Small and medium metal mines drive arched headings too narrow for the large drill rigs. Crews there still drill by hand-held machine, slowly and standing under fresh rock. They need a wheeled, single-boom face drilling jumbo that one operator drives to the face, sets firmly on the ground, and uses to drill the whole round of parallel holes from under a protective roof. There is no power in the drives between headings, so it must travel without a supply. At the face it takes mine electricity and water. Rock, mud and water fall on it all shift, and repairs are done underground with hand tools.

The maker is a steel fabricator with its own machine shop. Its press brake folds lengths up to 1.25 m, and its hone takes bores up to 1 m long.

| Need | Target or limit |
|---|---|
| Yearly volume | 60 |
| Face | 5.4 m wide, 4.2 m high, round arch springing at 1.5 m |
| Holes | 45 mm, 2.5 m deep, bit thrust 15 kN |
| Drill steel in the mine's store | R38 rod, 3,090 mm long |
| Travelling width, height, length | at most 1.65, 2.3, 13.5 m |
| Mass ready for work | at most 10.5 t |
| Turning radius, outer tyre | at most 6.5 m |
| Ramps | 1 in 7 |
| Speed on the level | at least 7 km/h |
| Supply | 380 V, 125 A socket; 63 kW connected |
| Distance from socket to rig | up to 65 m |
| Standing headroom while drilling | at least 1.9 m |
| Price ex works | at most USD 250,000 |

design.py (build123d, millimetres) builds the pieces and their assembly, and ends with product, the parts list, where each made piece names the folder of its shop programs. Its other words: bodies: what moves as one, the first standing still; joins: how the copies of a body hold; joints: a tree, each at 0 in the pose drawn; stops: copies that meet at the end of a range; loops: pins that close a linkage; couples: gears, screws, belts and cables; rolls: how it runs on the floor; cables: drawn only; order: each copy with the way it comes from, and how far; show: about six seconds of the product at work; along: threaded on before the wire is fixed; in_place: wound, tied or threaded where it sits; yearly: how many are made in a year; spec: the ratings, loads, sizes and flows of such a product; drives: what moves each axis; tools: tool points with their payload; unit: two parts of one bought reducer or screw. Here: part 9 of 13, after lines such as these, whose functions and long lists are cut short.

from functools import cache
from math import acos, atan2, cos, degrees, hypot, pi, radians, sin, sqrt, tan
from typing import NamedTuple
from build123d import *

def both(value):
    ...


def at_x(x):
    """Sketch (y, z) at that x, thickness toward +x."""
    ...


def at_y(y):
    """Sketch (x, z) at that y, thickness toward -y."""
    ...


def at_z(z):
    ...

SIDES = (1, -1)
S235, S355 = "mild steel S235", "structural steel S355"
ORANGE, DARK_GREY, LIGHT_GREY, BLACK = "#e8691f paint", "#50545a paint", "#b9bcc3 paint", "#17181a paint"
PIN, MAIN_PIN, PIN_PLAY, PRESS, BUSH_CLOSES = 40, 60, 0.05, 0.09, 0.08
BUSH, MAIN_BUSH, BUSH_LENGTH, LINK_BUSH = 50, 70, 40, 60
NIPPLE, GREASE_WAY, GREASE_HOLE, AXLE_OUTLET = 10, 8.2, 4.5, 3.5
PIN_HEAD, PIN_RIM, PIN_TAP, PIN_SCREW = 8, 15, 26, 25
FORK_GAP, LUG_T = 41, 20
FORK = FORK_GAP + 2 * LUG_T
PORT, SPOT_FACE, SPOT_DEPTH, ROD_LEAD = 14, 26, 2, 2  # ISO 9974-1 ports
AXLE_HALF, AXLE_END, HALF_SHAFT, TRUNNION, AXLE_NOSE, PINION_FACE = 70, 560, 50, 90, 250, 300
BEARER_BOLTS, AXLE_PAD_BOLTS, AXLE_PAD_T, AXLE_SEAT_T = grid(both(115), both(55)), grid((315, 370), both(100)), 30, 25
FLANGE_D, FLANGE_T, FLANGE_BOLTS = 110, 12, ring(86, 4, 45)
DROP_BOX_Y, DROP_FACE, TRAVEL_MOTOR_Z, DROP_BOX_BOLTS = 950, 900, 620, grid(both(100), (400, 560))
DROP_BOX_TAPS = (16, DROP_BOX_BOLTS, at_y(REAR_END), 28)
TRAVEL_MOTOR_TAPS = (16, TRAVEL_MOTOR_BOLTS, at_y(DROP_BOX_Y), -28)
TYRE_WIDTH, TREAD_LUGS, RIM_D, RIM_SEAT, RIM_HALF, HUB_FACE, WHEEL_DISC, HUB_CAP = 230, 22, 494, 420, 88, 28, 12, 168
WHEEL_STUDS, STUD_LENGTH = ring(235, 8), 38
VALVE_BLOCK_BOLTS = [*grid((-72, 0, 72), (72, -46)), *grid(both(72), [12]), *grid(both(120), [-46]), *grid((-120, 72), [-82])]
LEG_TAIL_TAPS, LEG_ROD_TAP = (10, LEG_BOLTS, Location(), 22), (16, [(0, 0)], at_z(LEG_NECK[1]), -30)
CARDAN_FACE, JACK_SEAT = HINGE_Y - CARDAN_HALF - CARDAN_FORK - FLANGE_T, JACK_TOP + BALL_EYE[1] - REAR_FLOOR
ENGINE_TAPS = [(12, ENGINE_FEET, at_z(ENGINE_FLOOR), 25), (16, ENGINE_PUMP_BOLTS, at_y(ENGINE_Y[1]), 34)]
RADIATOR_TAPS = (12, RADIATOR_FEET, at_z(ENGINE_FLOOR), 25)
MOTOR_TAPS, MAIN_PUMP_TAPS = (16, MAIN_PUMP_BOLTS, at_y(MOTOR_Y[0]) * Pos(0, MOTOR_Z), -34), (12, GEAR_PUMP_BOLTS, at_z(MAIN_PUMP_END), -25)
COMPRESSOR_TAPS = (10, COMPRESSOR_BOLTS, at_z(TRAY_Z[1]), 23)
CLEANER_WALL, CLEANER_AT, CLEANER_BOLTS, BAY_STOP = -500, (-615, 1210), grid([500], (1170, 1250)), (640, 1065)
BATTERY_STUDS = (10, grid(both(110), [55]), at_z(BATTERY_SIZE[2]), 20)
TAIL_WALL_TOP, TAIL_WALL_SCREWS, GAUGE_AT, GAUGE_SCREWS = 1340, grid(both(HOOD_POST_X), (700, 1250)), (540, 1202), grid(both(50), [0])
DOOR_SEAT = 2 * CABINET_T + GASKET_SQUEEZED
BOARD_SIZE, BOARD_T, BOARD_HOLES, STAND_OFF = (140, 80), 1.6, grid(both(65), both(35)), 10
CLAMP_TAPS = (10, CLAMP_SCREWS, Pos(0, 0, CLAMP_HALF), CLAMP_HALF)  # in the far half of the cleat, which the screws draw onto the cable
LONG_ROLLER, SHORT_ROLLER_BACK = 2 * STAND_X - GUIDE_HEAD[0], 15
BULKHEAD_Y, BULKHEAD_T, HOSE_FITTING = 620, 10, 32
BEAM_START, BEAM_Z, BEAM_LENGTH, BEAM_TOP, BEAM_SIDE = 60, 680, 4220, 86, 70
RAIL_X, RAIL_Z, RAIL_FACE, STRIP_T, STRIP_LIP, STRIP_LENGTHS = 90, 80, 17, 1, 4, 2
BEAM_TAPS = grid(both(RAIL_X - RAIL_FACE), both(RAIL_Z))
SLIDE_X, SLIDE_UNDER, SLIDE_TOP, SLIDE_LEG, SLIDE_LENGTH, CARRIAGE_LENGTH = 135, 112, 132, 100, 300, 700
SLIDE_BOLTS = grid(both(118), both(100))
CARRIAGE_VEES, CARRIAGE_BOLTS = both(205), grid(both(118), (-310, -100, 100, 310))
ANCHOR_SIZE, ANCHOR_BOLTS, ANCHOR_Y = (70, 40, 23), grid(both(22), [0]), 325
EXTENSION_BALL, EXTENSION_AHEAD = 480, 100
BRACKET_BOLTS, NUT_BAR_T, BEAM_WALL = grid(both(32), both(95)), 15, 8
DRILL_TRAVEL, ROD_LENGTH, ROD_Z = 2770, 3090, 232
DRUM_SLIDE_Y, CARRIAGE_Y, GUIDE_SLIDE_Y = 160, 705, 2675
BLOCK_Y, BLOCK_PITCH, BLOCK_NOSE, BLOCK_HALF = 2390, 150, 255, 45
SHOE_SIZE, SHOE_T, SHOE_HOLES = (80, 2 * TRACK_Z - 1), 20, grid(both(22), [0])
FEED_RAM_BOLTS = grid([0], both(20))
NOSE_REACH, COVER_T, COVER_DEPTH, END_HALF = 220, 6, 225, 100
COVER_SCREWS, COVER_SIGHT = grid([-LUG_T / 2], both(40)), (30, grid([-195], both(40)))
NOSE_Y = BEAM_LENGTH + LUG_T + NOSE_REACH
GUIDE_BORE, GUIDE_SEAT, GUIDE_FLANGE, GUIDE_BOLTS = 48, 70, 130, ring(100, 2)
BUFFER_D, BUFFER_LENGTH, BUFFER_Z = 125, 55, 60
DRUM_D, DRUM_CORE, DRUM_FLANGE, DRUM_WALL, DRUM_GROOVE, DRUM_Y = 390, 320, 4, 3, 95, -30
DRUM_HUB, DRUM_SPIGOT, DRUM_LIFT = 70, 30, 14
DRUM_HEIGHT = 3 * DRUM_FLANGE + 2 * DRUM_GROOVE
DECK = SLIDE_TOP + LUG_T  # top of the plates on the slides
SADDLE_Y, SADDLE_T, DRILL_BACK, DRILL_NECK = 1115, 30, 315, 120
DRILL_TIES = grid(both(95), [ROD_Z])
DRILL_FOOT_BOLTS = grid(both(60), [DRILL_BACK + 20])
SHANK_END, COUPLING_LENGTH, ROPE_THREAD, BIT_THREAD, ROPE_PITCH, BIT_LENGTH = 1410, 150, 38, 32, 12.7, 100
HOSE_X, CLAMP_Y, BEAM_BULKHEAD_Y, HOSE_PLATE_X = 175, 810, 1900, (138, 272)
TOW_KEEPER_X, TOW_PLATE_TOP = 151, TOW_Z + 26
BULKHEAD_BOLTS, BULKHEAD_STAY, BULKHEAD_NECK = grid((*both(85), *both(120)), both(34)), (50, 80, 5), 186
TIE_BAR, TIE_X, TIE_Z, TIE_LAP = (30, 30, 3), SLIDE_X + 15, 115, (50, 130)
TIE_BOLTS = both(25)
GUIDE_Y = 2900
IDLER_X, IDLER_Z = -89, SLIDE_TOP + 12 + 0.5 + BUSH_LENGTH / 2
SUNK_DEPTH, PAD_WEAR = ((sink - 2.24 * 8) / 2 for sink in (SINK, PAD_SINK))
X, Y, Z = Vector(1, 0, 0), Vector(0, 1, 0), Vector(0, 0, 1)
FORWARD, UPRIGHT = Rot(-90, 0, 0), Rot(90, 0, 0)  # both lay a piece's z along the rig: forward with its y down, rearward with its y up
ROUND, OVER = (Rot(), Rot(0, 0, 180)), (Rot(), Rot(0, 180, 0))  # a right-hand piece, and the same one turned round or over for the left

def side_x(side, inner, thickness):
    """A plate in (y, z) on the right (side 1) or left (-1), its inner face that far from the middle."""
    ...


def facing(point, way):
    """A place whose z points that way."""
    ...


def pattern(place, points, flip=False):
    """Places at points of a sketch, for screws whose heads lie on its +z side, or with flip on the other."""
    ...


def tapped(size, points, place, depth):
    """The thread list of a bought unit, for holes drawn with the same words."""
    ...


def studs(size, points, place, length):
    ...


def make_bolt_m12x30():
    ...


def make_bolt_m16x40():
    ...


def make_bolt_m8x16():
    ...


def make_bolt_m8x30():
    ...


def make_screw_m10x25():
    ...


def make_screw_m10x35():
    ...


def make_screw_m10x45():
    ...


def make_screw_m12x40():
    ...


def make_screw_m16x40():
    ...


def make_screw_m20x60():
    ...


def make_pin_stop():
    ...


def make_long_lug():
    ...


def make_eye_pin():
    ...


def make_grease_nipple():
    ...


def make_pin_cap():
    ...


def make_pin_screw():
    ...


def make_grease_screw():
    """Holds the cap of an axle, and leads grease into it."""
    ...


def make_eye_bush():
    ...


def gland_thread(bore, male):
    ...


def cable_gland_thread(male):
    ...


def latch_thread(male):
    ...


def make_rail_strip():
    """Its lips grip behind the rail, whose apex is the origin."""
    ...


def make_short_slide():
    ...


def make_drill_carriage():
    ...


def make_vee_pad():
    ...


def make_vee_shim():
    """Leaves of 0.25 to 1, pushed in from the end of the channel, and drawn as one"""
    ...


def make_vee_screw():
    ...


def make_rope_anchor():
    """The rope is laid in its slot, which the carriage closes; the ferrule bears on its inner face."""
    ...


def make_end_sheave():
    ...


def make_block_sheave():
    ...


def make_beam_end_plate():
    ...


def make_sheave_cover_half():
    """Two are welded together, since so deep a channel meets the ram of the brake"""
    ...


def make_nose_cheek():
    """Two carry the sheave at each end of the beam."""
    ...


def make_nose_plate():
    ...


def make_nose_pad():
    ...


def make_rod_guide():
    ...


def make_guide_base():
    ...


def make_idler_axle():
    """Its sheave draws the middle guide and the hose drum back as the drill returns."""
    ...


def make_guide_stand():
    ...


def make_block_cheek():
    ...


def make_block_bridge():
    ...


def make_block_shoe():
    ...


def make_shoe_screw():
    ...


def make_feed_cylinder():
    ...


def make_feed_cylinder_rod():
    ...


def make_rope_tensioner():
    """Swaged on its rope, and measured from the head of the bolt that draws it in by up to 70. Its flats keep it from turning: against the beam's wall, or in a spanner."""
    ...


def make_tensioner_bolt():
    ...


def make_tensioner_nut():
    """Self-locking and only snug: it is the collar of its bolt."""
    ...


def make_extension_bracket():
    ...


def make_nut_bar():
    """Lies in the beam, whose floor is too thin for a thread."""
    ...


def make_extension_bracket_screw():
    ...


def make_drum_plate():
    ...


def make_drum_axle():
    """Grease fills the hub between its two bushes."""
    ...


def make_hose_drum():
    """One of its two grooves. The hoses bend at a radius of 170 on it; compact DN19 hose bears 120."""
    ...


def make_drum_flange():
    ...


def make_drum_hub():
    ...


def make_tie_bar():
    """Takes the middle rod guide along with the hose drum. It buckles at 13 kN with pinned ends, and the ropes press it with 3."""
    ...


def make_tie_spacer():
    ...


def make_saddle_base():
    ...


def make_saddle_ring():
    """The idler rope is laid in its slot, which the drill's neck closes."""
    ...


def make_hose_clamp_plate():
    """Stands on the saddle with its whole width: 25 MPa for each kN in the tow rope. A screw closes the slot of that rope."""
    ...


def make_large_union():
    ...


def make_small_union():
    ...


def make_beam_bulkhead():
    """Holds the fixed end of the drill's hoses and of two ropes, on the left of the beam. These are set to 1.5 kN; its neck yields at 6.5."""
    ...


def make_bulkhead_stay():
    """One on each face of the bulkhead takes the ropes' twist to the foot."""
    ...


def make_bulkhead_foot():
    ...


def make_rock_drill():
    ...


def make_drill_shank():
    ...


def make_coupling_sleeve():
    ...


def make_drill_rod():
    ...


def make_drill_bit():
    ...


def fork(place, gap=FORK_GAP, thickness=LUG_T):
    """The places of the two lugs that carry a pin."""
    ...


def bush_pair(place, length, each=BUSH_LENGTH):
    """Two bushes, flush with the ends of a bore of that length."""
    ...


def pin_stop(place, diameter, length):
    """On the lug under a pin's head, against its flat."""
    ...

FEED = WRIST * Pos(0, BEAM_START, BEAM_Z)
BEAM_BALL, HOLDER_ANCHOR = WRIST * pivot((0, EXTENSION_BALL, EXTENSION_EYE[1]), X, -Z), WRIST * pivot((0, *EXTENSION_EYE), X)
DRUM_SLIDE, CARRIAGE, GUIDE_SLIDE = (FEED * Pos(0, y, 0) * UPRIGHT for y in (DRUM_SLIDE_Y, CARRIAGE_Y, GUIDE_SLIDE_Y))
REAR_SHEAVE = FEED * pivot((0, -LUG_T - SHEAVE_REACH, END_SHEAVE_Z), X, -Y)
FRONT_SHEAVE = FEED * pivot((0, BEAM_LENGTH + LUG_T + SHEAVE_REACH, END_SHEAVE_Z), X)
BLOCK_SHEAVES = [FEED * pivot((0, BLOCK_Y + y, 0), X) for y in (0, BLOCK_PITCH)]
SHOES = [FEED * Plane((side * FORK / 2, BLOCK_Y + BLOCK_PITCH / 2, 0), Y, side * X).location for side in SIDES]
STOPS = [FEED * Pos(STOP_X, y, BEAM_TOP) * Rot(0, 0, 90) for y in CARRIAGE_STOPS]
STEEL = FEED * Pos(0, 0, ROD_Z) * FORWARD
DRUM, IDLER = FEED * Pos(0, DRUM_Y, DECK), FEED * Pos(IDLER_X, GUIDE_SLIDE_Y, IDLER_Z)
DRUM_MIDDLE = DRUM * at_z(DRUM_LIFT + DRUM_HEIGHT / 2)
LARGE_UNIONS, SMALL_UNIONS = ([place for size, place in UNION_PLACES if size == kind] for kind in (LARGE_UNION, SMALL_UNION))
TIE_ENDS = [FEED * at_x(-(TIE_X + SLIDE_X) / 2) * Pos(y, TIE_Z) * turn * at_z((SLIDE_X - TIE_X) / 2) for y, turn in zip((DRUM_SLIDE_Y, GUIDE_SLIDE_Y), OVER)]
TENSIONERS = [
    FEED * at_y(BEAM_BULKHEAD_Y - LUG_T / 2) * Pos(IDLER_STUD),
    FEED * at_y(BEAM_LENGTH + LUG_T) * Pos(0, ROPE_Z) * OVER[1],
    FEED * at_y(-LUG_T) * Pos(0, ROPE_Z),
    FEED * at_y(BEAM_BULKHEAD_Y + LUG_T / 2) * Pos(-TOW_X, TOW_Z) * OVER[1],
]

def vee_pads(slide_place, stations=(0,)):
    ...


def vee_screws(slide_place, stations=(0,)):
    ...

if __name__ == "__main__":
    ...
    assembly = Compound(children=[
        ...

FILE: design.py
        *[FEED * Pos(x, EXTENSION_BALL - BEAM_START, BEAM_WALL - BEAM_TOP) * make_nut_bar() for x, y in BRACKET_BOLTS if y > 0],  # Nut bar
        *[FEED * FORWARD * Rot(0, 0, turn) * Pos(RAIL_X, z, k * BEAM_LENGTH / STRIP_LENGTHS) * make_rail_strip() for k in range(STRIP_LENGTHS) for turn in (0, 180) for z in both(RAIL_Z)],  # Rail strip
        STOPS[0] * make_block_shoe(),  # Block shoe-1
        *[place * make_shoe_screw() for place in pattern(STOPS[0] * at_z(SHOE_T - SUNK_DEPTH), SHOE_HOLES)],  # Shoe screw
        CARRIAGE * make_drill_carriage(),  # Drill carriage-1
        *[place * make_vee_pad() for place in vee_pads(CARRIAGE, CARRIAGE_VEES)],  # Vee pad
        *[place * make_vee_shim() for place in vee_pads(CARRIAGE, CARRIAGE_VEES)],  # Vee shim
        *[place * make_vee_screw() for place in vee_screws(CARRIAGE, CARRIAGE_VEES)],  # Vee screw
        *[FEED * Pos(0, CARRIAGE_Y + y, SLIDE_UNDER - ANCHOR_SIZE[2]) * make_rope_anchor() for y in both(ANCHOR_Y)],  # Rope anchor
        *[FEED * place * make_screw_m10x35() for y in both(ANCHOR_Y) for place in pattern(Pos(0, CARRIAGE_Y + y, SLIDE_TOP), ANCHOR_BOLTS)],  # Screw M10x35
        FEED * at_z(SLIDE_TOP) * make_saddle_base(),  # Saddle base-1
        FEED * at_y(SADDLE_Y + SADDLE_T) * make_saddle_ring(),  # Saddle ring-1
        FEED * at_y(CLAMP_Y + LUG_T / 2) * make_hose_clamp_plate(),  # Hose clamp plate-1
        FEED * Pos(TOW_KEEPER_X, CLAMP_Y, TOW_PLATE_TOP) * make_bolt_m8x30(),  # Bolt M8x30-29
        *[FEED * place * make_screw_m12x40() for place in pattern(Pos(0, CARRIAGE_Y, DECK), CARRIAGE_BOLTS)],  # Screw M12x40
        FEED * make_rock_drill(),  # Rock drill-1

        STEEL * make_drill_shank(),  # Drill shank-1
        *[FEED * place * make_screw_m20x60() for place in pattern(at_y(SADDLE_Y + SADDLE_T), DRILL_TIES, True)],  # Screw M20x60
        *[FEED * place * make_screw_m12x40() for place in pattern(at_z(DECK + 20), DRILL_FOOT_BOLTS)],  # Screw M12x40
        DRUM_SLIDE * make_short_slide(),  # Short slide-3
        *[place * make_vee_pad() for place in vee_pads(DRUM_SLIDE)],  # Vee pad
        *[place * make_vee_shim() for place in vee_pads(DRUM_SLIDE)],  # Vee shim
        *[place * make_vee_screw() for place in vee_screws(DRUM_SLIDE)],  # Vee screw
        FEED * Pos(0, DRUM_SLIDE_Y, SLIDE_TOP) * make_drum_plate(),  # Drum plate-1
        DRUM * make_drum_axle(),  # Drum axle-1
        *[FEED * place * make_screw_m12x40() for place in pattern(Pos(0, DRUM_SLIDE_Y, DECK), SLIDE_BOLTS)],  # Screw M12x40
        *[DRUM * at_z(DRUM_LIFT + DRUM_FLANGE + k * (DRUM_FLANGE + DRUM_GROOVE)) * make_hose_drum() for k in range(2)],  # Hose drum
        *[DRUM * at_z(DRUM_LIFT + k * (DRUM_FLANGE + DRUM_GROOVE)) * make_drum_flange() for k in range(3)],  # Drum flange
        DRUM_MIDDLE * make_drum_hub(),  # Drum hub-1
        bush_pair(DRUM_MIDDLE, DRUM_HEIGHT)[0] * make_eye_bush(),  # Eye bush-8
        bush_pair(DRUM_MIDDLE, DRUM_HEIGHT)[1] * make_eye_bush(),  # Eye bush-9
        DRUM * at_z(DRUM_LIFT + DRUM_HEIGHT + 1) * make_pin_cap(),  # Pin cap-18
        DRUM * at_z(DRUM_LIFT + DRUM_HEIGHT + 1 + PIN_HEAD) * make_grease_screw(),  # Grease screw-1
        STOPS[1] * make_block_shoe(),  # Block shoe-2
        *[place * make_shoe_screw() for place in pattern(STOPS[1] * at_z(SHOE_T - SUNK_DEPTH), SHOE_HOLES)],  # Shoe screw
        GUIDE_SLIDE * make_short_slide(),  # Short slide-4
        *[place * make_vee_pad() for place in vee_pads(GUIDE_SLIDE)],  # Vee pad
        *[place * make_vee_shim() for place in vee_pads(GUIDE_SLIDE)],  # Vee shim
        *[place * make_vee_screw() for place in vee_screws(GUIDE_SLIDE)],  # Vee screw
        FEED * Pos(0, GUIDE_SLIDE_Y, SLIDE_TOP) * make_guide_base(),  # Guide base-1
        FEED * at_y(GUIDE_Y + LUG_T) * make_guide_stand(),  # Guide stand-1
        FEED * Pos(IDLER_X, GUIDE_SLIDE_Y, SLIDE_TOP + 12) * make_idler_axle(),  # Idler axle-1
        IDLER * make_block_sheave(),  # Block sheave-1
        IDLER * make_eye_bush(),  # Eye bush-10
        IDLER * at_z(FORK_GAP / 2) * make_pin_cap(),  # Pin cap-19
        IDLER * at_z(FORK_GAP / 2 + PIN_HEAD) * make_grease_screw(),  # Grease screw-2
        *[FEED * place * make_bolt_m12x30() for place in pattern(Pos(0, GUIDE_SLIDE_Y, SLIDE_TOP + 12), SLIDE_BOLTS)],  # Bolt M12x30
        STEEL * at_z(GUIDE_Y) * make_rod_guide(),  # Rod guide-1
        *[place * make_screw_m10x35() for place in pattern(STEEL * at_z(GUIDE_Y - 15), GUIDE_BOLTS, True)],  # Screw M10x35
        *[place * make_tie_spacer() for place in TIE_ENDS],  # Tie spacer
        FEED * Pos(-TIE_X - TIE_BAR[0] / 2, 0, TIE_Z) * FORWARD * make_tie_bar(),  # Tie bar-1
        *[FEED * place * make_screw_m10x35() for place in pattern(at_x(-TIE_X), [(y + bolt, TIE_Z) for y in (DRUM_SLIDE_Y, GUIDE_SLIDE_Y) for bolt in TIE_BOLTS], True)],  # Screw M10x35
        FEED * at_x(-BEAM_SIDE - BULKHEAD_T) * Pos(BEAM_BULKHEAD_Y, 0) * make_bulkhead_foot(),  # Bulkhead foot-1
        FEED * at_y(BEAM_BULKHEAD_Y + LUG_T / 2) * make_beam_bulkhead(),  # Beam bulkhead-1
        *[FEED * at_x(-HOSE_PLATE_X[1]) * Pos(BEAM_BULKHEAD_Y + y, 0) * make_bulkhead_stay() for y in both((LUG_T + BULKHEAD_STAY[0]) / 2)],  # Bulkhead stay
        *[FEED * place * make_screw_m10x25() for place in pattern(at_x(-BEAM_SIDE - BULKHEAD_T) * Pos(BEAM_BULKHEAD_Y, 0), BULKHEAD_BOLTS, True)],  # Screw M10x25
        *[place * make_large_union() for place in LARGE_UNIONS],  # Large union
        *[place * make_small_union() for place in SMALL_UNIONS],  # Small union
        TENSIONERS[0] * make_tensioner_bolt(),  # Tensioner bolt-1
        TENSIONERS[0] * at_z(-LUG_T) * OVER[1] * make_tensioner_nut(),  # Tensioner nut-1
        TENSIONERS[0] * make_rope_tensioner(),  # Rope tensioner-1
        TENSIONERS[3] * make_tensioner_bolt(),  # Tensioner bolt-2
        TENSIONERS[3] * at_z(-LUG_T) * OVER[1] * make_tensioner_nut(),  # Tensioner nut-2
        TENSIONERS[3] * make_rope_tensioner(),  # Rope tensioner-2
        # Feed cylinder, sheaves and nose
        FEED * at_y(BEAM_LENGTH + LUG_T) * make_beam_end_plate(),  # Beam end plate-1
        *[FEED * side_x(side, FORK_GAP / 2, LUG_T) * Pos(BEAM_LENGTH + LUG_T, 0) * make_nose_cheek() for side in SIDES],  # Nose cheek
        FEED * at_y(NOSE_Y + LUG_T) * make_nose_plate(),  # Nose plate-1
        TENSIONERS[1] * make_tensioner_bolt(),  # Tensioner bolt-3
        TENSIONERS[1] * at_z(-LUG_T) * OVER[1] * make_tensioner_nut(),  # Tensioner nut-3
        TENSIONERS[1] * make_rope_tensioner(),  # Rope tensioner-3
        FEED * at_y(BEAM_LENGTH) * make_feed_cylinder(),  # Feed cylinder-1
        FEED * at_y(BLOCK_Y + BLOCK_NOSE + LUG_T) * make_feed_cylinder_rod(),  # Feed cylinder rod-1
        *[FEED * place * make_screw_m10x45() for place in pattern(at_y(BEAM_LENGTH + LUG_T), FEED_RAM_BOLTS, True)],  # Screw M10x45
        FEED * at_y(BLOCK_Y + BLOCK_NOSE + LUG_T) * make_block_bridge(),  # Block bridge-1
        *[FEED * side_x(side, FORK_GAP / 2, LUG_T) * Pos(BLOCK_Y, 0) * make_block_cheek() for side in SIDES],  # Block cheek
        FEED * at_y(BLOCK_Y + BLOCK_NOSE) * make_screw_m16x40(),  # Screw M16x40-9
        *[place * make_block_shoe() for place in SHOES],  # Block shoe
        *[place * make_shoe_screw() for shoe in SHOES for place in pattern(shoe * at_z(SHOE_T - SUNK_DEPTH), SHOE_HOLES)],  # Shoe screw
        BLOCK_SHEAVES[0] * make_block_sheave(),  # Block sheave-2
        BLOCK_SHEAVES[0] * make_eye_bush(),  # Eye bush-11
        BLOCK_SHEAVES[0] * make_eye_pin(),  # Eye pin-11
        pin_stop(BLOCK_SHEAVES[0], PIN, FORK) * make_pin_stop(),  # Pin stop-25
        BLOCK_SHEAVES[0] * at_z(-FORK / 2 - PIN_HEAD) * OVER[1] * make_grease_nipple(),  # Grease nipple-37
        BLOCK_SHEAVES[0] * at_z(FORK / 2) * make_pin_cap(),  # Pin cap-20
        BLOCK_SHEAVES[0] * at_z(FORK / 2 + PIN_HEAD) * make_pin_screw(),  # Pin screw-27
        BLOCK_SHEAVES[1] * make_block_sheave(),  # Block sheave-3
        BLOCK_SHEAVES[1] * make_eye_bush(),  # Eye bush-12
        BLOCK_SHEAVES[1] * make_eye_pin(),  # Eye pin-12
        pin_stop(BLOCK_SHEAVES[1], PIN, FORK) * make_pin_stop(),  # Pin stop-26
        BLOCK_SHEAVES[1] * at_z(-FORK / 2 - PIN_HEAD) * OVER[1] * make_grease_nipple(),  # Grease nipple-38
        BLOCK_SHEAVES[1] * at_z(FORK / 2) * make_pin_cap(),  # Pin cap-21
        BLOCK_SHEAVES[1] * at_z(FORK / 2 + PIN_HEAD) * make_pin_screw(),  # Pin screw-28
        FRONT_SHEAVE * make_end_sheave(),  # End sheave-1
        FRONT_SHEAVE * make_eye_bush(),  # Eye bush-13
        FRONT_SHEAVE * make_eye_pin(),  # Eye pin-13
        pin_stop(FRONT_SHEAVE, PIN, FORK) * make_pin_stop(),  # Pin stop-27
        FRONT_SHEAVE * at_z(-FORK / 2 - PIN_HEAD) * OVER[1] * make_grease_nipple(),  # Grease nipple-39
        FRONT_SHEAVE * at_z(FORK / 2) * make_pin_cap(),  # Pin cap-22
        FRONT_SHEAVE * at_z(FORK / 2 + PIN_HEAD) * make_pin_screw(),  # Pin screw-29
        *[FEED * place * make_screw_m10x45() for place in pattern(at_y(BEAM_LENGTH + LUG_T), BEAM_TAPS, True)],  # Screw M10x45
        FEED * facing((0, NOSE_Y + LUG_T, BUFFER_Z + 55), Y) * make_nose_pad(),  # Nose pad-1
        FEED * at_y(NOSE_Y) * Pos(0, BUFFER_Z + 55) * make_bolt_m16x40(),  # Bolt M16x40-21
        STEEL * at_z(NOSE_Y) * make_rod_guide(),  # Rod guide-2
        *[place * make_screw_m10x35() for place in pattern(STEEL * at_z(NOSE_Y - 15), GUIDE_BOLTS, True)],  # Screw M10x35
        FEED * at_y(0) * make_beam_end_plate(),  # Beam end plate-2
        *[FEED * side_x(side, FORK_GAP / 2, LUG_T) * Pos(-LUG_T, 0, LUG_T) * Rot(0, 180, 0) * make_nose_cheek() for side in SIDES],  # Nose cheek
        TENSIONERS[2] * make_tensioner_bolt(),  # Tensioner bolt-4
        TENSIONERS[2] * at_z(-LUG_T) * OVER[1] * make_tensioner_nut(),  # Tensioner nut-4
        TENSIONERS[2] * make_rope_tensioner(),  # Rope tensioner-4
        REAR_SHEAVE * make_end_sheave(),  # End sheave-2
        REAR_SHEAVE * make_eye_bush(),  # Eye bush-14
        REAR_SHEAVE * make_eye_pin(),  # Eye pin-14
        pin_stop(REAR_SHEAVE, PIN, FORK) * make_pin_stop(),  # Pin stop-28
        REAR_SHEAVE * at_z(-FORK / 2 - PIN_HEAD) * OVER[1] * make_grease_nipple(),  # Grease nipple-40
        REAR_SHEAVE * at_z(FORK / 2) * make_pin_cap(),  # Pin cap-23
        REAR_SHEAVE * at_z(FORK / 2 + PIN_HEAD) * make_pin_screw(),  # Pin screw-30
        *[FEED * place * make_screw_m10x45() for place in pattern(at_y(-LUG_T), BEAM_TAPS)],  # Screw M10x45
        *[FEED * place * make_sheave_cover_half() for place in OVER],  # Sheave cover half
        *[FEED * place * make_bolt_m8x16() for side in SIDES for place in pattern(at_x(side * (END_HALF + COVER_T)), COVER_SCREWS, side < 0)],  # Bolt M8x16
        # Feed extension
        FEED * Pos(0, EXTENSION_BALL - BEAM_START, -BEAM_TOP - LUG_T) * make_extension_bracket(),  # Extension bracket-1
        *[place * make_long_lug() for place in fork(BEAM_BALL)],  # Long lug
        *[FEED * place * make_extension_bracket_screw() for place in pattern(Pos(0, EXTENSION_BALL - BEAM_START, -BEAM_TOP - LUG_T), BRACKET_BOLTS, True)],  # Extension bracket screw
        BEAM_BALL * make_eye_pin(),  # Eye pin-15
        pin_stop(BEAM_BALL, PIN, FORK) * make_pin_stop(),  # Pin stop-29
        BEAM_BALL * at_z(-FORK / 2 - PIN_HEAD) * OVER[1] * make_grease_nipple(),  # Grease nipple-41
        BEAM_BALL * at_z(FORK / 2) * make_pin_cap(),  # Pin cap-24
        BEAM_BALL * at_z(FORK / 2 + PIN_HEAD) * make_pin_screw(),  # Pin screw-31
        # Drill steel
        STEEL * at_z(SHANK_END) * make_coupling_sleeve(),  # Coupling sleeve-1
        STEEL * at_z(SHANK_END) * make_drill_rod(),  # Drill rod-1
        STEEL * at_z(SHANK_END + ROD_LENGTH) * make_drill_bit(),  # Drill bit-1
    ])

product = {
    "name": "Zhigao UJ18 face drilling jumbo",
    "yearly": 60,
    "pieces": {
        "Frame lug": {"folder": "frame_lug", "material": S355, "finish": DARK_GREY},
        "Long lug": {"folder": "long_lug", "material": S355, "finish": ORANGE},
        "Main lug": {"folder": "main_lug", "material": S355, "finish": ORANGE},
        "Eye pin": {"folder": "eye_pin", "material": "alloy steel 42CrMo4", "finish": "steel"},
        "Swivel pin": {"folder": "swivel_pin", "material": "alloy steel 42CrMo4", "finish": "steel"},
        "Swing pin": {"folder": "swing_pin", "material": "alloy steel 42CrMo4", "finish": "steel"},
        "Swing lug": {"folder": "swing_lug", "material": S355, "finish": ORANGE},
        "Root lug": {"folder": "root_lug", "material": S355, "finish": DARK_GREY},
        "Wrist lug": {"folder": "wrist_lug", "material": S355, "finish": ORANGE},
        "Grease nipple": {"bought": "grease nipple DIN 71412 M10", "finish": "zinc steel", "grams": 8, "threads": studs(NIPPLE, [(0, 0)], Location(), -6)},
        "Boss pin": {"folder": "boss_pin", "material": "alloy steel 42CrMo4", "finish": "steel"},
        "Main pin": {"folder": "main_pin", "material": "alloy steel 42CrMo4", "finish": "steel"},
        "Hinge pin": {"folder": "hinge_pin", "material": "alloy steel 42CrMo4", "finish": "steel"},
        "Pin cap": {"folder": "pin_cap", "material": S355, "finish": "zinc steel"},
        "Main pin cap": {"folder": "main_pin_cap", "material": S355, "finish": "zinc steel"},
        "Screw M20x60": {"bought": "ISO4762 M20x60", "finish": "zinc steel"},
        "Screw M16x40": {"bought": "ISO4762 M16x40", "finish": "zinc steel"},
        "Screw M12x40": {"bought": "ISO4762 M12x40", "finish": "zinc steel"},
        "Screw M12x25": {"bought": "ISO4762 M12x25", "finish": "zinc steel"},
        "Screw M10x45": {"bought": "ISO4762 M10x45", "finish": "zinc steel"},
        "Screw M10x35": {"bought": "ISO4762 M10x35", "finish": "zinc steel"},
        "Screw M10x25": {"bought": "ISO4762 M10x25", "finish": "zinc steel"},
        "Bolt M8x30": {"bought": "ISO4017 M8x30", "finish": "zinc steel"},
        "Bolt M8x16": {"bought": "ISO4017 M8x16", "finish": "zinc steel"},
        "Bolt M16x50": {"bought": "ISO4017 M16x50", "finish": "zinc steel"},
        "Bolt M16x40": {"bought": "ISO4017 M16x40", "finish": "zinc steel"},
        "Bolt M12x30": {"bought": "ISO4017 M12x30", "finish": "zinc steel"},
        "Bolt M10x25": {"bought": "ISO4017 M10x25", "finish": "zinc steel"},
        "Button screw": {"bought": "ISO7380 M6x12", "finish": "zinc steel"},
        "Nut M10": {"bought": "ISO4032 M10", "finish": "zinc steel"},
        "Pin screw": {"bought": "ISO4017 M16x25", "finish": "zinc steel"},
        "Grease screw": {"bought": "hollow screw M16 x 25 with grease nipple", "finish": "zinc steel", "grams": 75, "threads": studs(16, [(0, 0)], Location(), -PIN_SCREW)},
        "Pin stop": {"folder": "pin_stop", "material": S355, "finish": ORANGE},
        "Thrust washer": {"folder": "thrust_washer", "material": "phosphor bronze", "finish": "bronze"},
        "Eye bush": {"folder": "eye_bush", "material": "phosphor bronze", "finish": "bronze"},
        "Swivel bush": {"folder": "swivel_bush", "material": "phosphor bronze", "finish": "bronze"},
        "Link bush": {"folder": "link_bush", "material": "phosphor bronze", "finish": "bronze"},
        "Main bush": {"folder": "main_bush", "material": "phosphor bronze", "finish": "bronze"},
        "Pin boss": {"folder": "pin_boss", "material": S355, "finish": ORANGE},
        "Cross link": {"folder": "cross_link", "material": "alloy steel 42CrMo4", "finish": ORANGE},
        "Swivel": {"folder": "swivel", "material": "alloy steel 42CrMo4", "finish": ORANGE},
        "Root link": {"folder": "root_link", "material": "alloy steel 42CrMo4", "finish": ORANGE},
        "Root swivel": {"folder": "root_swivel", "material": "alloy steel 42CrMo4", "finish": ORANGE},
        "Swing stop": {"folder": "swing_stop", "material": S355, "finish": DARK_GREY},
        "Root swing lug": {"folder": "root_swing_lug", "material": S355, "finish": ORANGE},
        "Root pin": {"folder": "root_pin", "material": "alloy steel 42CrMo4", "finish": "steel"},
        "Root eye pin": {"folder": "root_eye_pin", "material": "alloy steel 42CrMo4", "finish": "steel"},
        "Root swivel pin": {"folder": "root_swivel_pin", "material": "alloy steel 42CrMo4", "finish": "steel"},
        "Root pin cap": {"folder": "root_pin_cap", "material": S355, "finish": "zinc steel"},
        "Root bush": {"folder": "root_bush", "material": "phosphor bronze", "finish": "bronze"},
        "Boom rod eye": {"folder": "boom_rod_eye", "material": S355, "finish": "#8d939d paint"},
        "Boom barrel": {"folder": "boom_barrel", "material": S355, "finish": "#8d939d paint"},
        "Boom rod": {"folder": "boom_rod", "material": S355, "finish": "chrome"},
        "Wrist barrel": {"folder": "wrist_barrel", "material": S355, "finish": "#8d939d paint"},
        "Wrist rod": {"folder": "wrist_rod", "material": S355, "finish": "chrome"},
        "Dump barrel": {"folder": "dump_barrel", "material": S355, "finish": "#8d939d paint"},
        "Dump rod": {"folder": "dump_rod", "material": S355, "finish": "chrome"},
        "Steering barrel": {"folder": "steering_barrel", "material": S355, "finish": "#8d939d paint"},
        "Steering rod": {"folder": "steering_rod", "material": S355, "finish": "chrome"},
        "Telescope barrel": {"folder": "telescope_barrel", "material": S355, "finish": "#6d7078 paint"},
        "Telescope rod": {"folder": "telescope_rod", "material": S355, "finish": "chrome"},
        "Extension barrel": {"folder": "extension_barrel", "material": S355, "finish": "#6d7078 paint"},
        "Extension rod": {"folder": "extension_rod", "material": S355, "finish": "chrome"},
        "Steady gland": {"folder": "steady_gland", "material": "ductile iron", "finish": "cast iron", "threads": gland_thread(80, True)},
        "Piston O-ring": {"bought": "O-ring 49 x 3, NBR 90", "finish": "black rubber", "grams": 1, "material": "rubber NBR"},
        "Piston O-ring 100": {"bought": "O-ring 59 x 3, NBR 90", "finish": "black rubber", "grams": 1, "material": "rubber NBR"},
        "Barrel cap 80": {"folder": "barrel_cap_80", "material": S355, "finish": "#8d939d paint"},
        "Head ring 80": {"folder": "head_ring_80", "material": S355, "finish": "#8d939d paint", "threads": gland_thread(80, False)},
        "Gland 80": {"folder": "gland_80", "material": "ductile iron", "finish": "cast iron", "threads": gland_thread(80, True)},
        "Piston 80": {"folder": "piston_80", "material": "ductile iron", "finish": "cast iron"},
        "Piston seal 80": {"bought": "piston seal 80, polyurethane", "finish": "#c9a227 plastic", "grams": 20, "material": "TPU"},
        "Rod seal 80": {"bought": "rod seal 50 x 58, polyurethane", "finish": "#2757a8 plastic", "grams": 8, "material": "TPU"},
        "Wiper 80": {"bought": "rod wiper 50 x 58, polyurethane", "finish": "black rubber", "grams": 4, "material": "TPU"},
        "Gland ring 80": {"bought": "static O-ring for the 80 cylinder, cord 4, NBR", "finish": "black rubber", "grams": 4, "material": "rubber NBR"},
        "Barrel cap 100": {"folder": "barrel_cap_100", "material": S355, "finish": "#8d939d paint"},
        "Head ring 100": {"folder": "head_ring_100", "material": S355, "finish": "#8d939d paint", "threads": gland_thread(100, False)},
        "Gland 100": {"folder": "gland_100", "material": "ductile iron", "finish": "cast iron", "threads": gland_thread(100, True)},
        "Piston 100": {"folder": "piston_100", "material": "ductile iron", "finish": "cast iron"},
        "Piston seal 100": {"bought": "piston seal 100, polyurethane", "finish": "#c9a227 plastic", "grams": 20, "material": "TPU"},
        "Rod seal 100": {"bought": "rod seal 60 x 68, polyurethane", "finish": "#2757a8 plastic", "grams": 8, "material": "TPU"},
        "Wiper 100": {"bought": "rod wiper 60 x 68, polyurethane", "finish": "black rubber", "grams": 4, "material": "TPU"},
        "Gland ring 100": {"bought": "static O-ring for the 100 cylinder, cord 4, NBR", "finish": "black rubber", "grams": 4, "material": "rubber NBR"},
        "Ball eye": {"folder": "ball_eye", "material": S355, "finish": "#8d939d paint"},
        "Rod eye": {"folder": "rod_eye", "material": S355, "finish": "#8d939d paint"},
        "Eye bearing ring": {"bought": "spherical plain bearing GEH40ES-2RS", "finish": "steel", "grams": 190},
        "Eye bearing ball": {"bought": "spherical plain bearing GEH40ES-2RS", "finish": "steel", "grams": 360},
        "Rear side": {"folder": "rear_side", "material": S355, "finish": DARK_GREY},
        "Cross wall": {"folder": "cross_wall", "material": S355, "finish": DARK_GREY},
        "Rear bulkhead": {"folder": "rear_bulkhead", "material": S355, "finish": DARK_GREY},
        "Motor deck": {"folder": "motor_deck", "material": S355, "finish": DARK_GREY},
        "Engine floor": {"folder": "engine_floor", "material": S355, "finish": DARK_GREY},
        "Tail plate": {"folder": "tail_plate", "material": S355, "finish": DARK_GREY},
        "Side floor": {"folder": "side_floor", "material": S355, "finish": DARK_GREY},
        "Jack wall": {"folder": "jack_wall", "material": S355, "finish": DARK_GREY},
        "Right rear fender": {"folder": "right_rear_fender", "material": S235, "finish": DARK_GREY},
        "Left rear fender": {"folder": "left_rear_fender", "material": S235, "finish": DARK_GREY},
        "Fender lip": {"folder": "fender_lip", "material": S235, "finish": DARK_GREY},
        "Side tank shell": {"folder": "side_tank_shell", "material": S235, "finish": DARK_GREY},
        "Side tank floor": {"folder": "side_tank_floor", "material": S235, "finish": DARK_GREY},
        "Side tank end": {"folder": "side_tank_end", "material": S235, "finish": DARK_GREY},
        "Filler cap": {"bought": "weld-in filler neck 50 with strainer and breather cap, 10 micron", "finish": "blackened steel", "grams": 350, "material": "mild steel S235"},
        "Rear skirt": {"folder": "rear_skirt", "material": S355, "finish": DARK_GREY},
        "Hinge fork": {"folder": "hinge_fork", "material": S355, "finish": DARK_GREY},
        "Hinge tongue": {"folder": "hinge_tongue", "material": S355, "finish": DARK_GREY},
        "Lock bar": {"folder": "lock_bar", "material": S355, "finish": "#c4202a paint"},
        "Lock lug": {"folder": "lock_lug", "material": S355, "finish": DARK_GREY},
        "Lock pin": {"folder": "lock_pin", "material": "alloy steel 42CrMo4", "finish": "zinc steel"},
        "Linch pin": {"bought": "linch pin DIN 11023, 8 x 55, a spring clip", "finish": "zinc steel", "grams": 45},
        "Hinge shim": {"folder": "hinge_shim", "material": "stainless steel 304", "finish": "stainless steel"},
        "Floor bearer": {"folder": "floor_bearer", "material": S355, "finish": DARK_GREY},
        "Axle bearer": {"bought": "planetary drive axle 14.8:1 with spring-applied wet brakes", "finish": DARK_GREY, "grams": 12000, "threads": tapped(16, BEARER_BOLTS, at_z(-BUSH_LENGTH / 2), BUSH_LENGTH)},
        "Rear axle": {"bought": "planetary drive axle 14.8:1 with spring-applied wet brakes", "finish": DARK_GREY, "grams": 230000},
        "Front axle": {"bought": "planetary drive axle 14.8:1 with spring-applied wet brakes", "finish": DARK_GREY, "grams": 240000},
        "Wheel hub": {"bought": "planetary drive axle 14.8:1 with spring-applied wet brakes", "finish": "#2b2d31 paint", "grams": 32000, "threads": studs(20, WHEEL_STUDS, at_z(HUB_FACE), STUD_LENGTH)},
        "Axle pinion": {"bought": "planetary drive axle 14.8:1 with spring-applied wet brakes", "finish": "steel", "grams": 5500, "threads": tapped(10, FLANGE_BOLTS, at_z(PINION_FACE), -FLANGE_T - 4)},
        "Tyre": {"bought": "wheel 6.5-15 with mine tyre 8.25-15, 18 ply, 4,750 kg at 10 km/h", "finish": "#2d2e30 rubber", "grams": 46000, "material": "rubber NR"},
        "Wheel rim": {"bought": "wheel 6.5-15 with mine tyre 8.25-15, 18 ply, 4,750 kg at 10 km/h", "finish": "#e08a2a paint", "grams": 30000},
        "Wheel nut": {"bought": "ISO4032 M20", "finish": "blackened steel"},
        "Drop box": {"bought": "drop gearbox 2:1", "finish": DARK_GREY, "grams": 55000, "threads": tapped(*DROP_BOX_TAPS) + tapped(*TRAVEL_MOTOR_TAPS)},
        "Drop box wheel": {"bought": "drop gearbox 2:1", "finish": "steel", "grams": 26000, "threads": tapped(10, FLANGE_BOLTS, at_z(DROP_FACE), FLANGE_T + 4) + tapped(10, FLANGE_BOLTS, at_z(CARDAN_FACE), -FLANGE_T - 4)},
        "Drop box pinion": {"bought": "drop gearbox 2:1", "finish": "steel", "grams": 7000},
        "Travel motor": {"bought": "axial piston motor 80 cm3, 42 MPa", "finish": BLACK, "grams": 24000},
        "Travel motor shaft": {"bought": "axial piston motor 80 cm3, 42 MPa", "finish": "steel", "grams": 6000},
        "Rear shaft": {"bought": "cardan shaft 600 with two universal joints and slip spline, 2 kN m", "finish": BLACK, "grams": 9000},
        "Front shaft": {"bought": "cardan shaft 1118 with two universal joints, slip spline and centre bearing, 2 kN m", "finish": BLACK, "grams": 15000, "threads": tapped(10, FLANGE_BOLTS, Location(), FLANGE_T)},
        "Centre bearing": {"bought": "cardan shaft 1118 with two universal joints, slip spline and centre bearing, 2 kN m", "finish": "cast iron", "grams": 2200},
        "Cardan yoke": {"bought": "double cardan shaft with slip spline, 2 kN m", "finish": BLACK, "grams": 1400},
        "Cardan cross": {"bought": "double cardan shaft with slip spline, 2 kN m", "finish": "steel", "grams": 600},
        "Cardan sleeve": {"bought": "double cardan shaft with slip spline, 2 kN m", "finish": BLACK, "grams": 1700},
        "Cardan stub": {"bought": "double cardan shaft with slip spline, 2 kN m", "finish": BLACK, "grams": 1100},
        "Front bulkhead": {"folder": "front_bulkhead", "material": S355, "finish": DARK_GREY},
        "Front side": {"folder": "front_side", "material": S355, "finish": DARK_GREY},
        "Frame chord": {"folder": "frame_chord", "material": S355, "finish": DARK_GREY},
        "Axle seat": {"folder": "axle_seat", "material": S355, "finish": DARK_GREY},
        "Boom plate": {"folder": "boom_plate", "material": S355, "finish": DARK_GREY},
        "Boom plate rib": {"folder": "boom_plate_rib", "material": S355, "finish": DARK_GREY},
        "Hinge gusset": {"folder": "hinge_gusset", "material": S355, "finish": DARK_GREY},
        "Front floor": {"folder": "front_floor", "material": S355, "finish": DARK_GREY},
        "Right front skirt": {"folder": "right_front_skirt", "material": S355, "finish": DARK_GREY},
        "Left front skirt": {"folder": "left_front_skirt", "material": S355, "finish": DARK_GREY},
        "Hatch": {"folder": "hatch", "material": S235, "finish": DARK_GREY},
        "Tramming valve block": {"bought": "manifold with brake, reel, jack and canopy valves, 24 V", "finish": "aluminium", "grams": 14000, "threads": tapped(8, VALVE_BLOCK_BOLTS, Location(), -25)},
        "Front fender": {"folder": "front_fender", "material": S235, "finish": LIGHT_GREY},
        "Mudguard": {"folder": "mudguard", "material": S235, "finish": DARK_GREY},
        "Front fender side": {"folder": "front_fender_side", "material": S235, "finish": LIGHT_GREY},
        "Console": {"folder": "console", "material": S235, "finish": LIGHT_GREY},
        "Cab wall": {"folder": "cab_wall", "material": S235, "finish": LIGHT_GREY},
        "Footwell": {"folder": "footwell", "material": S235, "finish": LIGHT_GREY},
        "Footwell side": {"folder": "footwell_side", "material": S235, "finish": LIGHT_GREY},
        "Hose duct": {"folder": "hose_duct", "material": S235, "finish": BLACK},
        "Hose duct side": {"folder": "hose_duct_side", "material": S235, "finish": BLACK},
        "Hose grommet": {"bought": "hose grommet 150 x 170, NBR", "finish": "black rubber", "material": "rubber NBR", "grams": 280},
        "Jack barrel": {"folder": "jack_barrel", "material": S355, "finish": "#8d939d paint"},
        "Jack rod": {"folder": "jack_rod", "material": S355, "finish": "chrome"},
        "Jack flange": {"folder": "jack_flange", "material": S355, "finish": DARK_GREY},
        "Jack foot": {"folder": "jack_foot", "material": S355, "finish": DARK_GREY},
        "Front jack foot": {"folder": "front_jack_foot", "material": S355, "finish": DARK_GREY},
        "Jack ball": {"folder": "jack_ball", "material": S355, "finish": "steel"},
        "Foot keeper": {"folder": "foot_keeper", "material": S355, "finish": DARK_GREY},
        "Holding valve": {"bought": "twin load-holding valve on a banjo bolt M14 x 1.5, with captive seal ring", "finish": "zinc steel", "grams": 900, "threads": [{"male": True, "d": PORT, "pitch": 1.5, "from": [0, 0, 0], "to": [0, 0, -11]}]},
        "Jack housing": {"folder": "jack_housing", "material": S355, "finish": DARK_GREY},
        "Housing end": {"folder": "housing_end", "material": S355, "finish": DARK_GREY},
        "Housing collar": {"folder": "housing_collar", "material": S355, "finish": DARK_GREY},
        "Jack beam": {"folder": "jack_beam", "material": S355, "finish": DARK_GREY},
        "Jack post": {"folder": "jack_post", "material": S355, "finish": DARK_GREY},
        "Jack shelf": {"folder": "jack_shelf", "material": S355, "finish": DARK_GREY},
        "Jack gusset": {"folder": "jack_gusset", "material": S355, "finish": DARK_GREY},
        "Beam cylinder": {"bought": "hydraulic cylinder 50/30 x 500, 25 MPa", "finish": DARK_GREY, "grams": 6200, "threads": tapped(*LEG_TAIL_TAPS)},
        "Beam cylinder rod": {"bought": "hydraulic cylinder 50/30 x 500, 25 MPa", "finish": "chrome", "grams": 4200, "threads": tapped(*LEG_ROD_TAP)},
        "Engine": {"bought": "diesel engine 55 kW at 2,200 rpm, with starter, alternator, silencer and rubber feet", "finish": "#1f2124 paint", "grams": 275000, "threads": [hole for taps in ENGINE_TAPS for hole in tapped(*taps)]},
        "Radiator": {"bought": "radiator with oil cooler, 60 kW", "finish": BLACK, "grams": 38000, "threads": tapped(*RADIATOR_TAPS)},
        "Exhaust pipe": {"folder": "exhaust_pipe", "material": "stainless steel 304", "finish": "#b98d72 stainless steel"},
        "Travel pump": {"bought": "closed-circuit piston pump 56 cm3, 42 MPa, SAE C, with charge pump and a 16 cm3 gear pump for steering and jacks", "finish": BLACK, "grams": 32000},
        "Main pump": {"bought": "pressure-compensated piston pump 100 cm3, 28 MPa, SAE C with through drive", "finish": BLACK, "grams": 48000, "threads": tapped(*MAIN_PUMP_TAPS)},
        "Gear pump": {"bought": "gear pump 32 cm3, 25 MPa, SAE B", "finish": BLACK, "grams": 11000},
        "Pump motor": {"bought": "induction motor 55 kW, 380 V, 103 A, IEC 250M, with bell housing and coupling", "finish": "#2c2f36 paint", "grams": 410000, "threads": tapped(*MOTOR_TAPS)},
        "Motor bolt": {"bought": "ISO4017 M20x50", "finish": "zinc steel"},
        "Oil tank shell": {"folder": "oil_tank_shell", "material": S235, "finish": DARK_GREY},
        "Oil tank floor": {"folder": "oil_tank_floor", "material": S235, "finish": DARK_GREY},

        "Tank stub": {"folder": "tank_stub", "material": S235, "finish": DARK_GREY},
        "Drain boss": {"bought": "weld-in boss 40 with a magnetic drain plug M20 x 1.5", "finish": "zinc steel", "grams": 280, "material": "mild steel S235"},
        "Oil tank end": {"folder": "oil_tank_end", "material": S235, "finish": DARK_GREY},
        "Oil tank baffle": {"folder": "oil_tank_baffle", "material": S235, "finish": "steel"},
        "Oil switch": {"bought": "oil level and temperature switch 24 V 1 A, in a sealing bush", "finish": "brass", "grams": 150},
        "Oil tank foot": {"folder": "oil_tank_foot", "material": S235, "finish": DARK_GREY},
        "Tank leg": {"folder": "tank_leg", "material": S235, "finish": DARK_GREY},
        "Compressor tray": {"folder": "compressor_tray", "material": S235, "finish": ORANGE},
        "Tray leg": {"folder": "tray_leg", "material": S235, "finish": DARK_GREY},
        "Compressor": {"bought": "piston compressor 4 kW, 380 V, 0.5 m3/min", "finish": BLACK, "grams": 62000, "threads": tapped(*COMPRESSOR_TAPS)},
        "Water pump": {"bought": "booster pump 4 kW, 380 V, 1.5 MPa, with pressure switch, strainer and inlet coupling", "finish": "#24262a paint", "grams": 36000},
        "Foot bolt": {"bought": "ISO4017 M10x30", "finish": "zinc steel"},
        "Lubricator": {"bought": "shank lubricator 0.3 L", "finish": "#c9c6b4 plastic", "grams": 700, "threads": studs(10, [(0, 0)], Location(), -15)},
        "Fuel filter": {"bought": "fuel filter with water separator", "finish": "white paint", "grams": 1400, "threads": studs(10, [(0, 0)], Location(), -10)},
        "Stop button": {"bought": "emergency stop button in a box, 24 V 6 A, two NC contacts", "finish": "#c4202a plastic", "grams": 200, "threads": studs(10, [(0, 0)], Location(), -10)},
        "Filter bracket": {"folder": "filter_bracket", "material": S235, "finish": DARK_GREY},
        "Cleaner bracket": {"folder": "cleaner_bracket", "material": S235, "finish": DARK_GREY},
        "Oil cooler": {"bought": "water-cooled oil cooler 30 kW", "finish": DARK_GREY, "grams": 11000},
        "Return filter": {"bought": "return line filter 10 micron, 200 L/min, with bypass", "finish": "white paint", "grams": 3200, "threads": studs(16, [(0, 0)], Location(), -20)},
        "Battery fuse": {"bought": "terminal fuse 250 A with isolator knob, for an M10 stud", "finish": "#b3261e plastic", "grams": 250, "threads": tapped(10, [(0, 0)], Location(), 22)},
        "Earth stud": {"bought": "weld stud M8 with earthing nuts", "finish": "zinc steel", "grams": 25, "material": "mild steel S235"},
        "Air cleaner": {"bought": "dry air cleaner 8 inch, with bracket and outlet elbow", "finish": "#33363b plastic", "grams": 3500, "threads": tapped(8, CLEANER_BOLTS, at_y(CLEANER_WALL), 20)},
        "Battery": {"bought": "lead battery 12 V 100 Ah, with M10 stud terminals", "finish": "black plastic", "grams": 25000, "threads": studs(*BATTERY_STUDS)},
        "Battery strap": {"folder": "battery_strap", "material": S235, "finish": DARK_GREY},
        "Hood post": {"folder": "hood_post", "material": S235, "finish": DARK_GREY},
        "Short hood post": {"folder": "short_hood_post", "material": S235, "finish": DARK_GREY},
        "Hood rail": {"folder": "hood_rail", "material": S235, "finish": DARK_GREY},
        "Rear hood": {"folder": "rear_hood", "material": S235, "finish": ORANGE},
        "Front hood half": {"folder": "front_hood_half", "material": S235, "finish": ORANGE},
        "Filler hood half": {"folder": "filler_hood_half", "material": S235, "finish": ORANGE},
        "Tail wall": {"folder": "tail_wall", "material": S235, "finish": LIGHT_GREY},
        "Radiator guard": {"folder": "radiator_guard", "material": S235, "finish": LIGHT_GREY},
        "Gauge panel": {"bought": "engine panel with hour meter, key switch and fuses, 24 V", "finish": "black plastic", "grams": 500, "threads": tapped(6, GAUGE_SCREWS, Location(), 14)},
        "Gauge dial": {"bought": "engine panel with hour meter, key switch and fuses, 24 V", "finish": "#d8d8d4 plastic", "grams": 60},
        "Cabinet shell": {"folder": "cabinet_shell", "material": S235, "finish": ORANGE},
        "Cabinet top": {"folder": "cabinet_top", "material": S235, "finish": ORANGE},
        "Cabinet floor": {"folder": "cabinet_floor", "material": S235, "finish": ORANGE},
        "Door frame": {"folder": "door_frame", "material": S235, "finish": ORANGE},
        "Door gasket": {"bought": "self-adhesive foam strip 7 x 3, EPDM", "finish": "black foam", "grams": 10, "material": "foam"},
        "Cabinet door": {"folder": "cabinet_door", "material": S235, "finish": ORANGE},
        "Cabinet gland": {"bought": "cable gland M40 x 1.5, IP68, with a multiple insert", "finish": "black plastic", "grams": 45, "threads": cable_gland_thread(True)},
        "Gland nut": {"bought": "lock nut M40 x 1.5", "finish": "black plastic", "grams": 8, "threads": cable_gland_thread(False)},
        "Breaker handle": {"bought": "rotary isolator handle with flexible shaft, lockable, for a 22 hole", "finish": "#c4202a plastic", "grams": 180, "threads": latch_thread(True)},
        "Hinge post": {"bought": "weld-on hinge 80 with stop", "finish": "steel", "grams": 70, "material": "mild steel S235"},
        "Hinge leaf": {"bought": "weld-on hinge 80 with stop", "finish": "steel", "grams": 50, "material": "mild steel S235"},
        "Latch housing": {"bought": "quarter-turn latch 22 for an 8 square key", "finish": "black paint", "grams": 25, "threads": latch_thread(True)},
        "Latch nut": {"bought": "panel nut M22 x 1.5", "finish": "zinc steel", "grams": 5, "threads": latch_thread(False)},
        "Latch knob": {"bought": "quarter-turn latch 22 for an 8 square key", "finish": "black plastic", "grams": 25, "threads": tapped(6, [(0, 0)], at_z(-DOOR_SEAT), 10)},
        "Latch cam": {"bought": "latch tongue 45", "finish": "zinc steel", "grams": 15},
        "Switch panel": {"folder": "switch_panel", "material": S235, "finish": "zinc steel"},
        "Panel screw": {"bought": "ISO4762 M6x8", "finish": "zinc steel"},
        "Breaker": {"bought": "moulded-case circuit breaker 3 x 125 A with earth-leakage trip", "finish": "#d9d9d4 plastic", "grams": 1800},
        "Contactor": {"bought": "contactor 3 x 80 A, coil 24 V, of a 55 kW star-delta set with timer and overload relay", "finish": "#3b3d42 plastic", "grams": 1300},
        "Power supply": {"bought": "power supply 380 V to 24 V 20 A", "finish": "aluminium", "grams": 1300},
        "Motor starter": {"bought": "compact motor starter 4 kW, 9 A, coil 24 V, with short-circuit and overload trip", "finish": "#d9d9d4 plastic", "grams": 300},
        "Switchgear screw": {"bought": "ISO4762 M5x12", "finish": "zinc steel"},
        "Stand-off": {"bought": "hexagon spacer M3 x 10, male and female", "finish": "brass", "grams": 1.9, "threads": studs(3, [(0, 0)], Location(), -4) + tapped(3, [(0, 0)], at_z(STAND_OFF), -7)},
        "Relay board": {"folder": "relay_board", "material": "FR4", "finish": "green"},
        "Board screw": {"bought": "ISO4762 M3x6", "finish": "zinc steel"},
        "Reel shaft": {"folder": "reel_shaft", "material": S355, "finish": ORANGE},
        "Reel disc": {"folder": "reel_disc", "material": S235, "finish": ORANGE},
        "Cable clamp": {"bought": "cable cleat 38", "finish": "black plastic", "grams": 120, "threads": tapped(*CLAMP_TAPS)},
        "Reel drum": {"folder": "reel_drum", "material": S235, "finish": ORANGE},
        "Reel spoke": {"folder": "reel_spoke", "material": S235, "finish": ORANGE},
        "Reel rim": {"folder": "reel_rim", "material": S235, "finish": ORANGE},
        "Hub disc": {"folder": "hub_disc", "material": S235, "finish": ORANGE},
        "Cable coil": {"bought": "trailing cable 3 x 35 + 3 x 10, 1,000 V, 80 m, as it lies on the reel", "finish": "#edc23e rubber", "grams": 215000, "material": "rubber CR"},
        "Pillow block": {"bought": "pillow block bearing UCP210", "finish": "#d8641f paint", "grams": 2100},
        "Pillow block ring": {"bought": "pillow block bearing UCP210", "finish": "steel", "grams": 700},
        "Stand foot": {"folder": "stand_foot", "material": S355, "finish": ORANGE},
        "Stand strut": {"folder": "stand_strut", "material": S355, "finish": ORANGE},
        "Stand column": {"folder": "stand_column", "material": S355, "finish": ORANGE},
        "Bearing seat": {"folder": "bearing_seat", "material": S355, "finish": ORANGE},
        "Guide arm": {"folder": "guide_arm", "material": S355, "finish": ORANGE},
        "Guide head": {"folder": "guide_head", "material": S355, "finish": ORANGE},
        "Guide cap": {"folder": "guide_cap", "material": S355, "finish": ORANGE},
        "Long roller axle": {"bought": "Long guide roller 40, stainless, on ball bearings", "finish": "steel", "grams": 1150, "threads": tapped(10, [(0, 0)], Location(), 24) + tapped(10, [(0, 0)], at_z(LONG_ROLLER), -24)},
        "Long roller": {"bought": "Long guide roller 40, stainless, on ball bearings", "finish": "stainless steel", "grams": 1400},
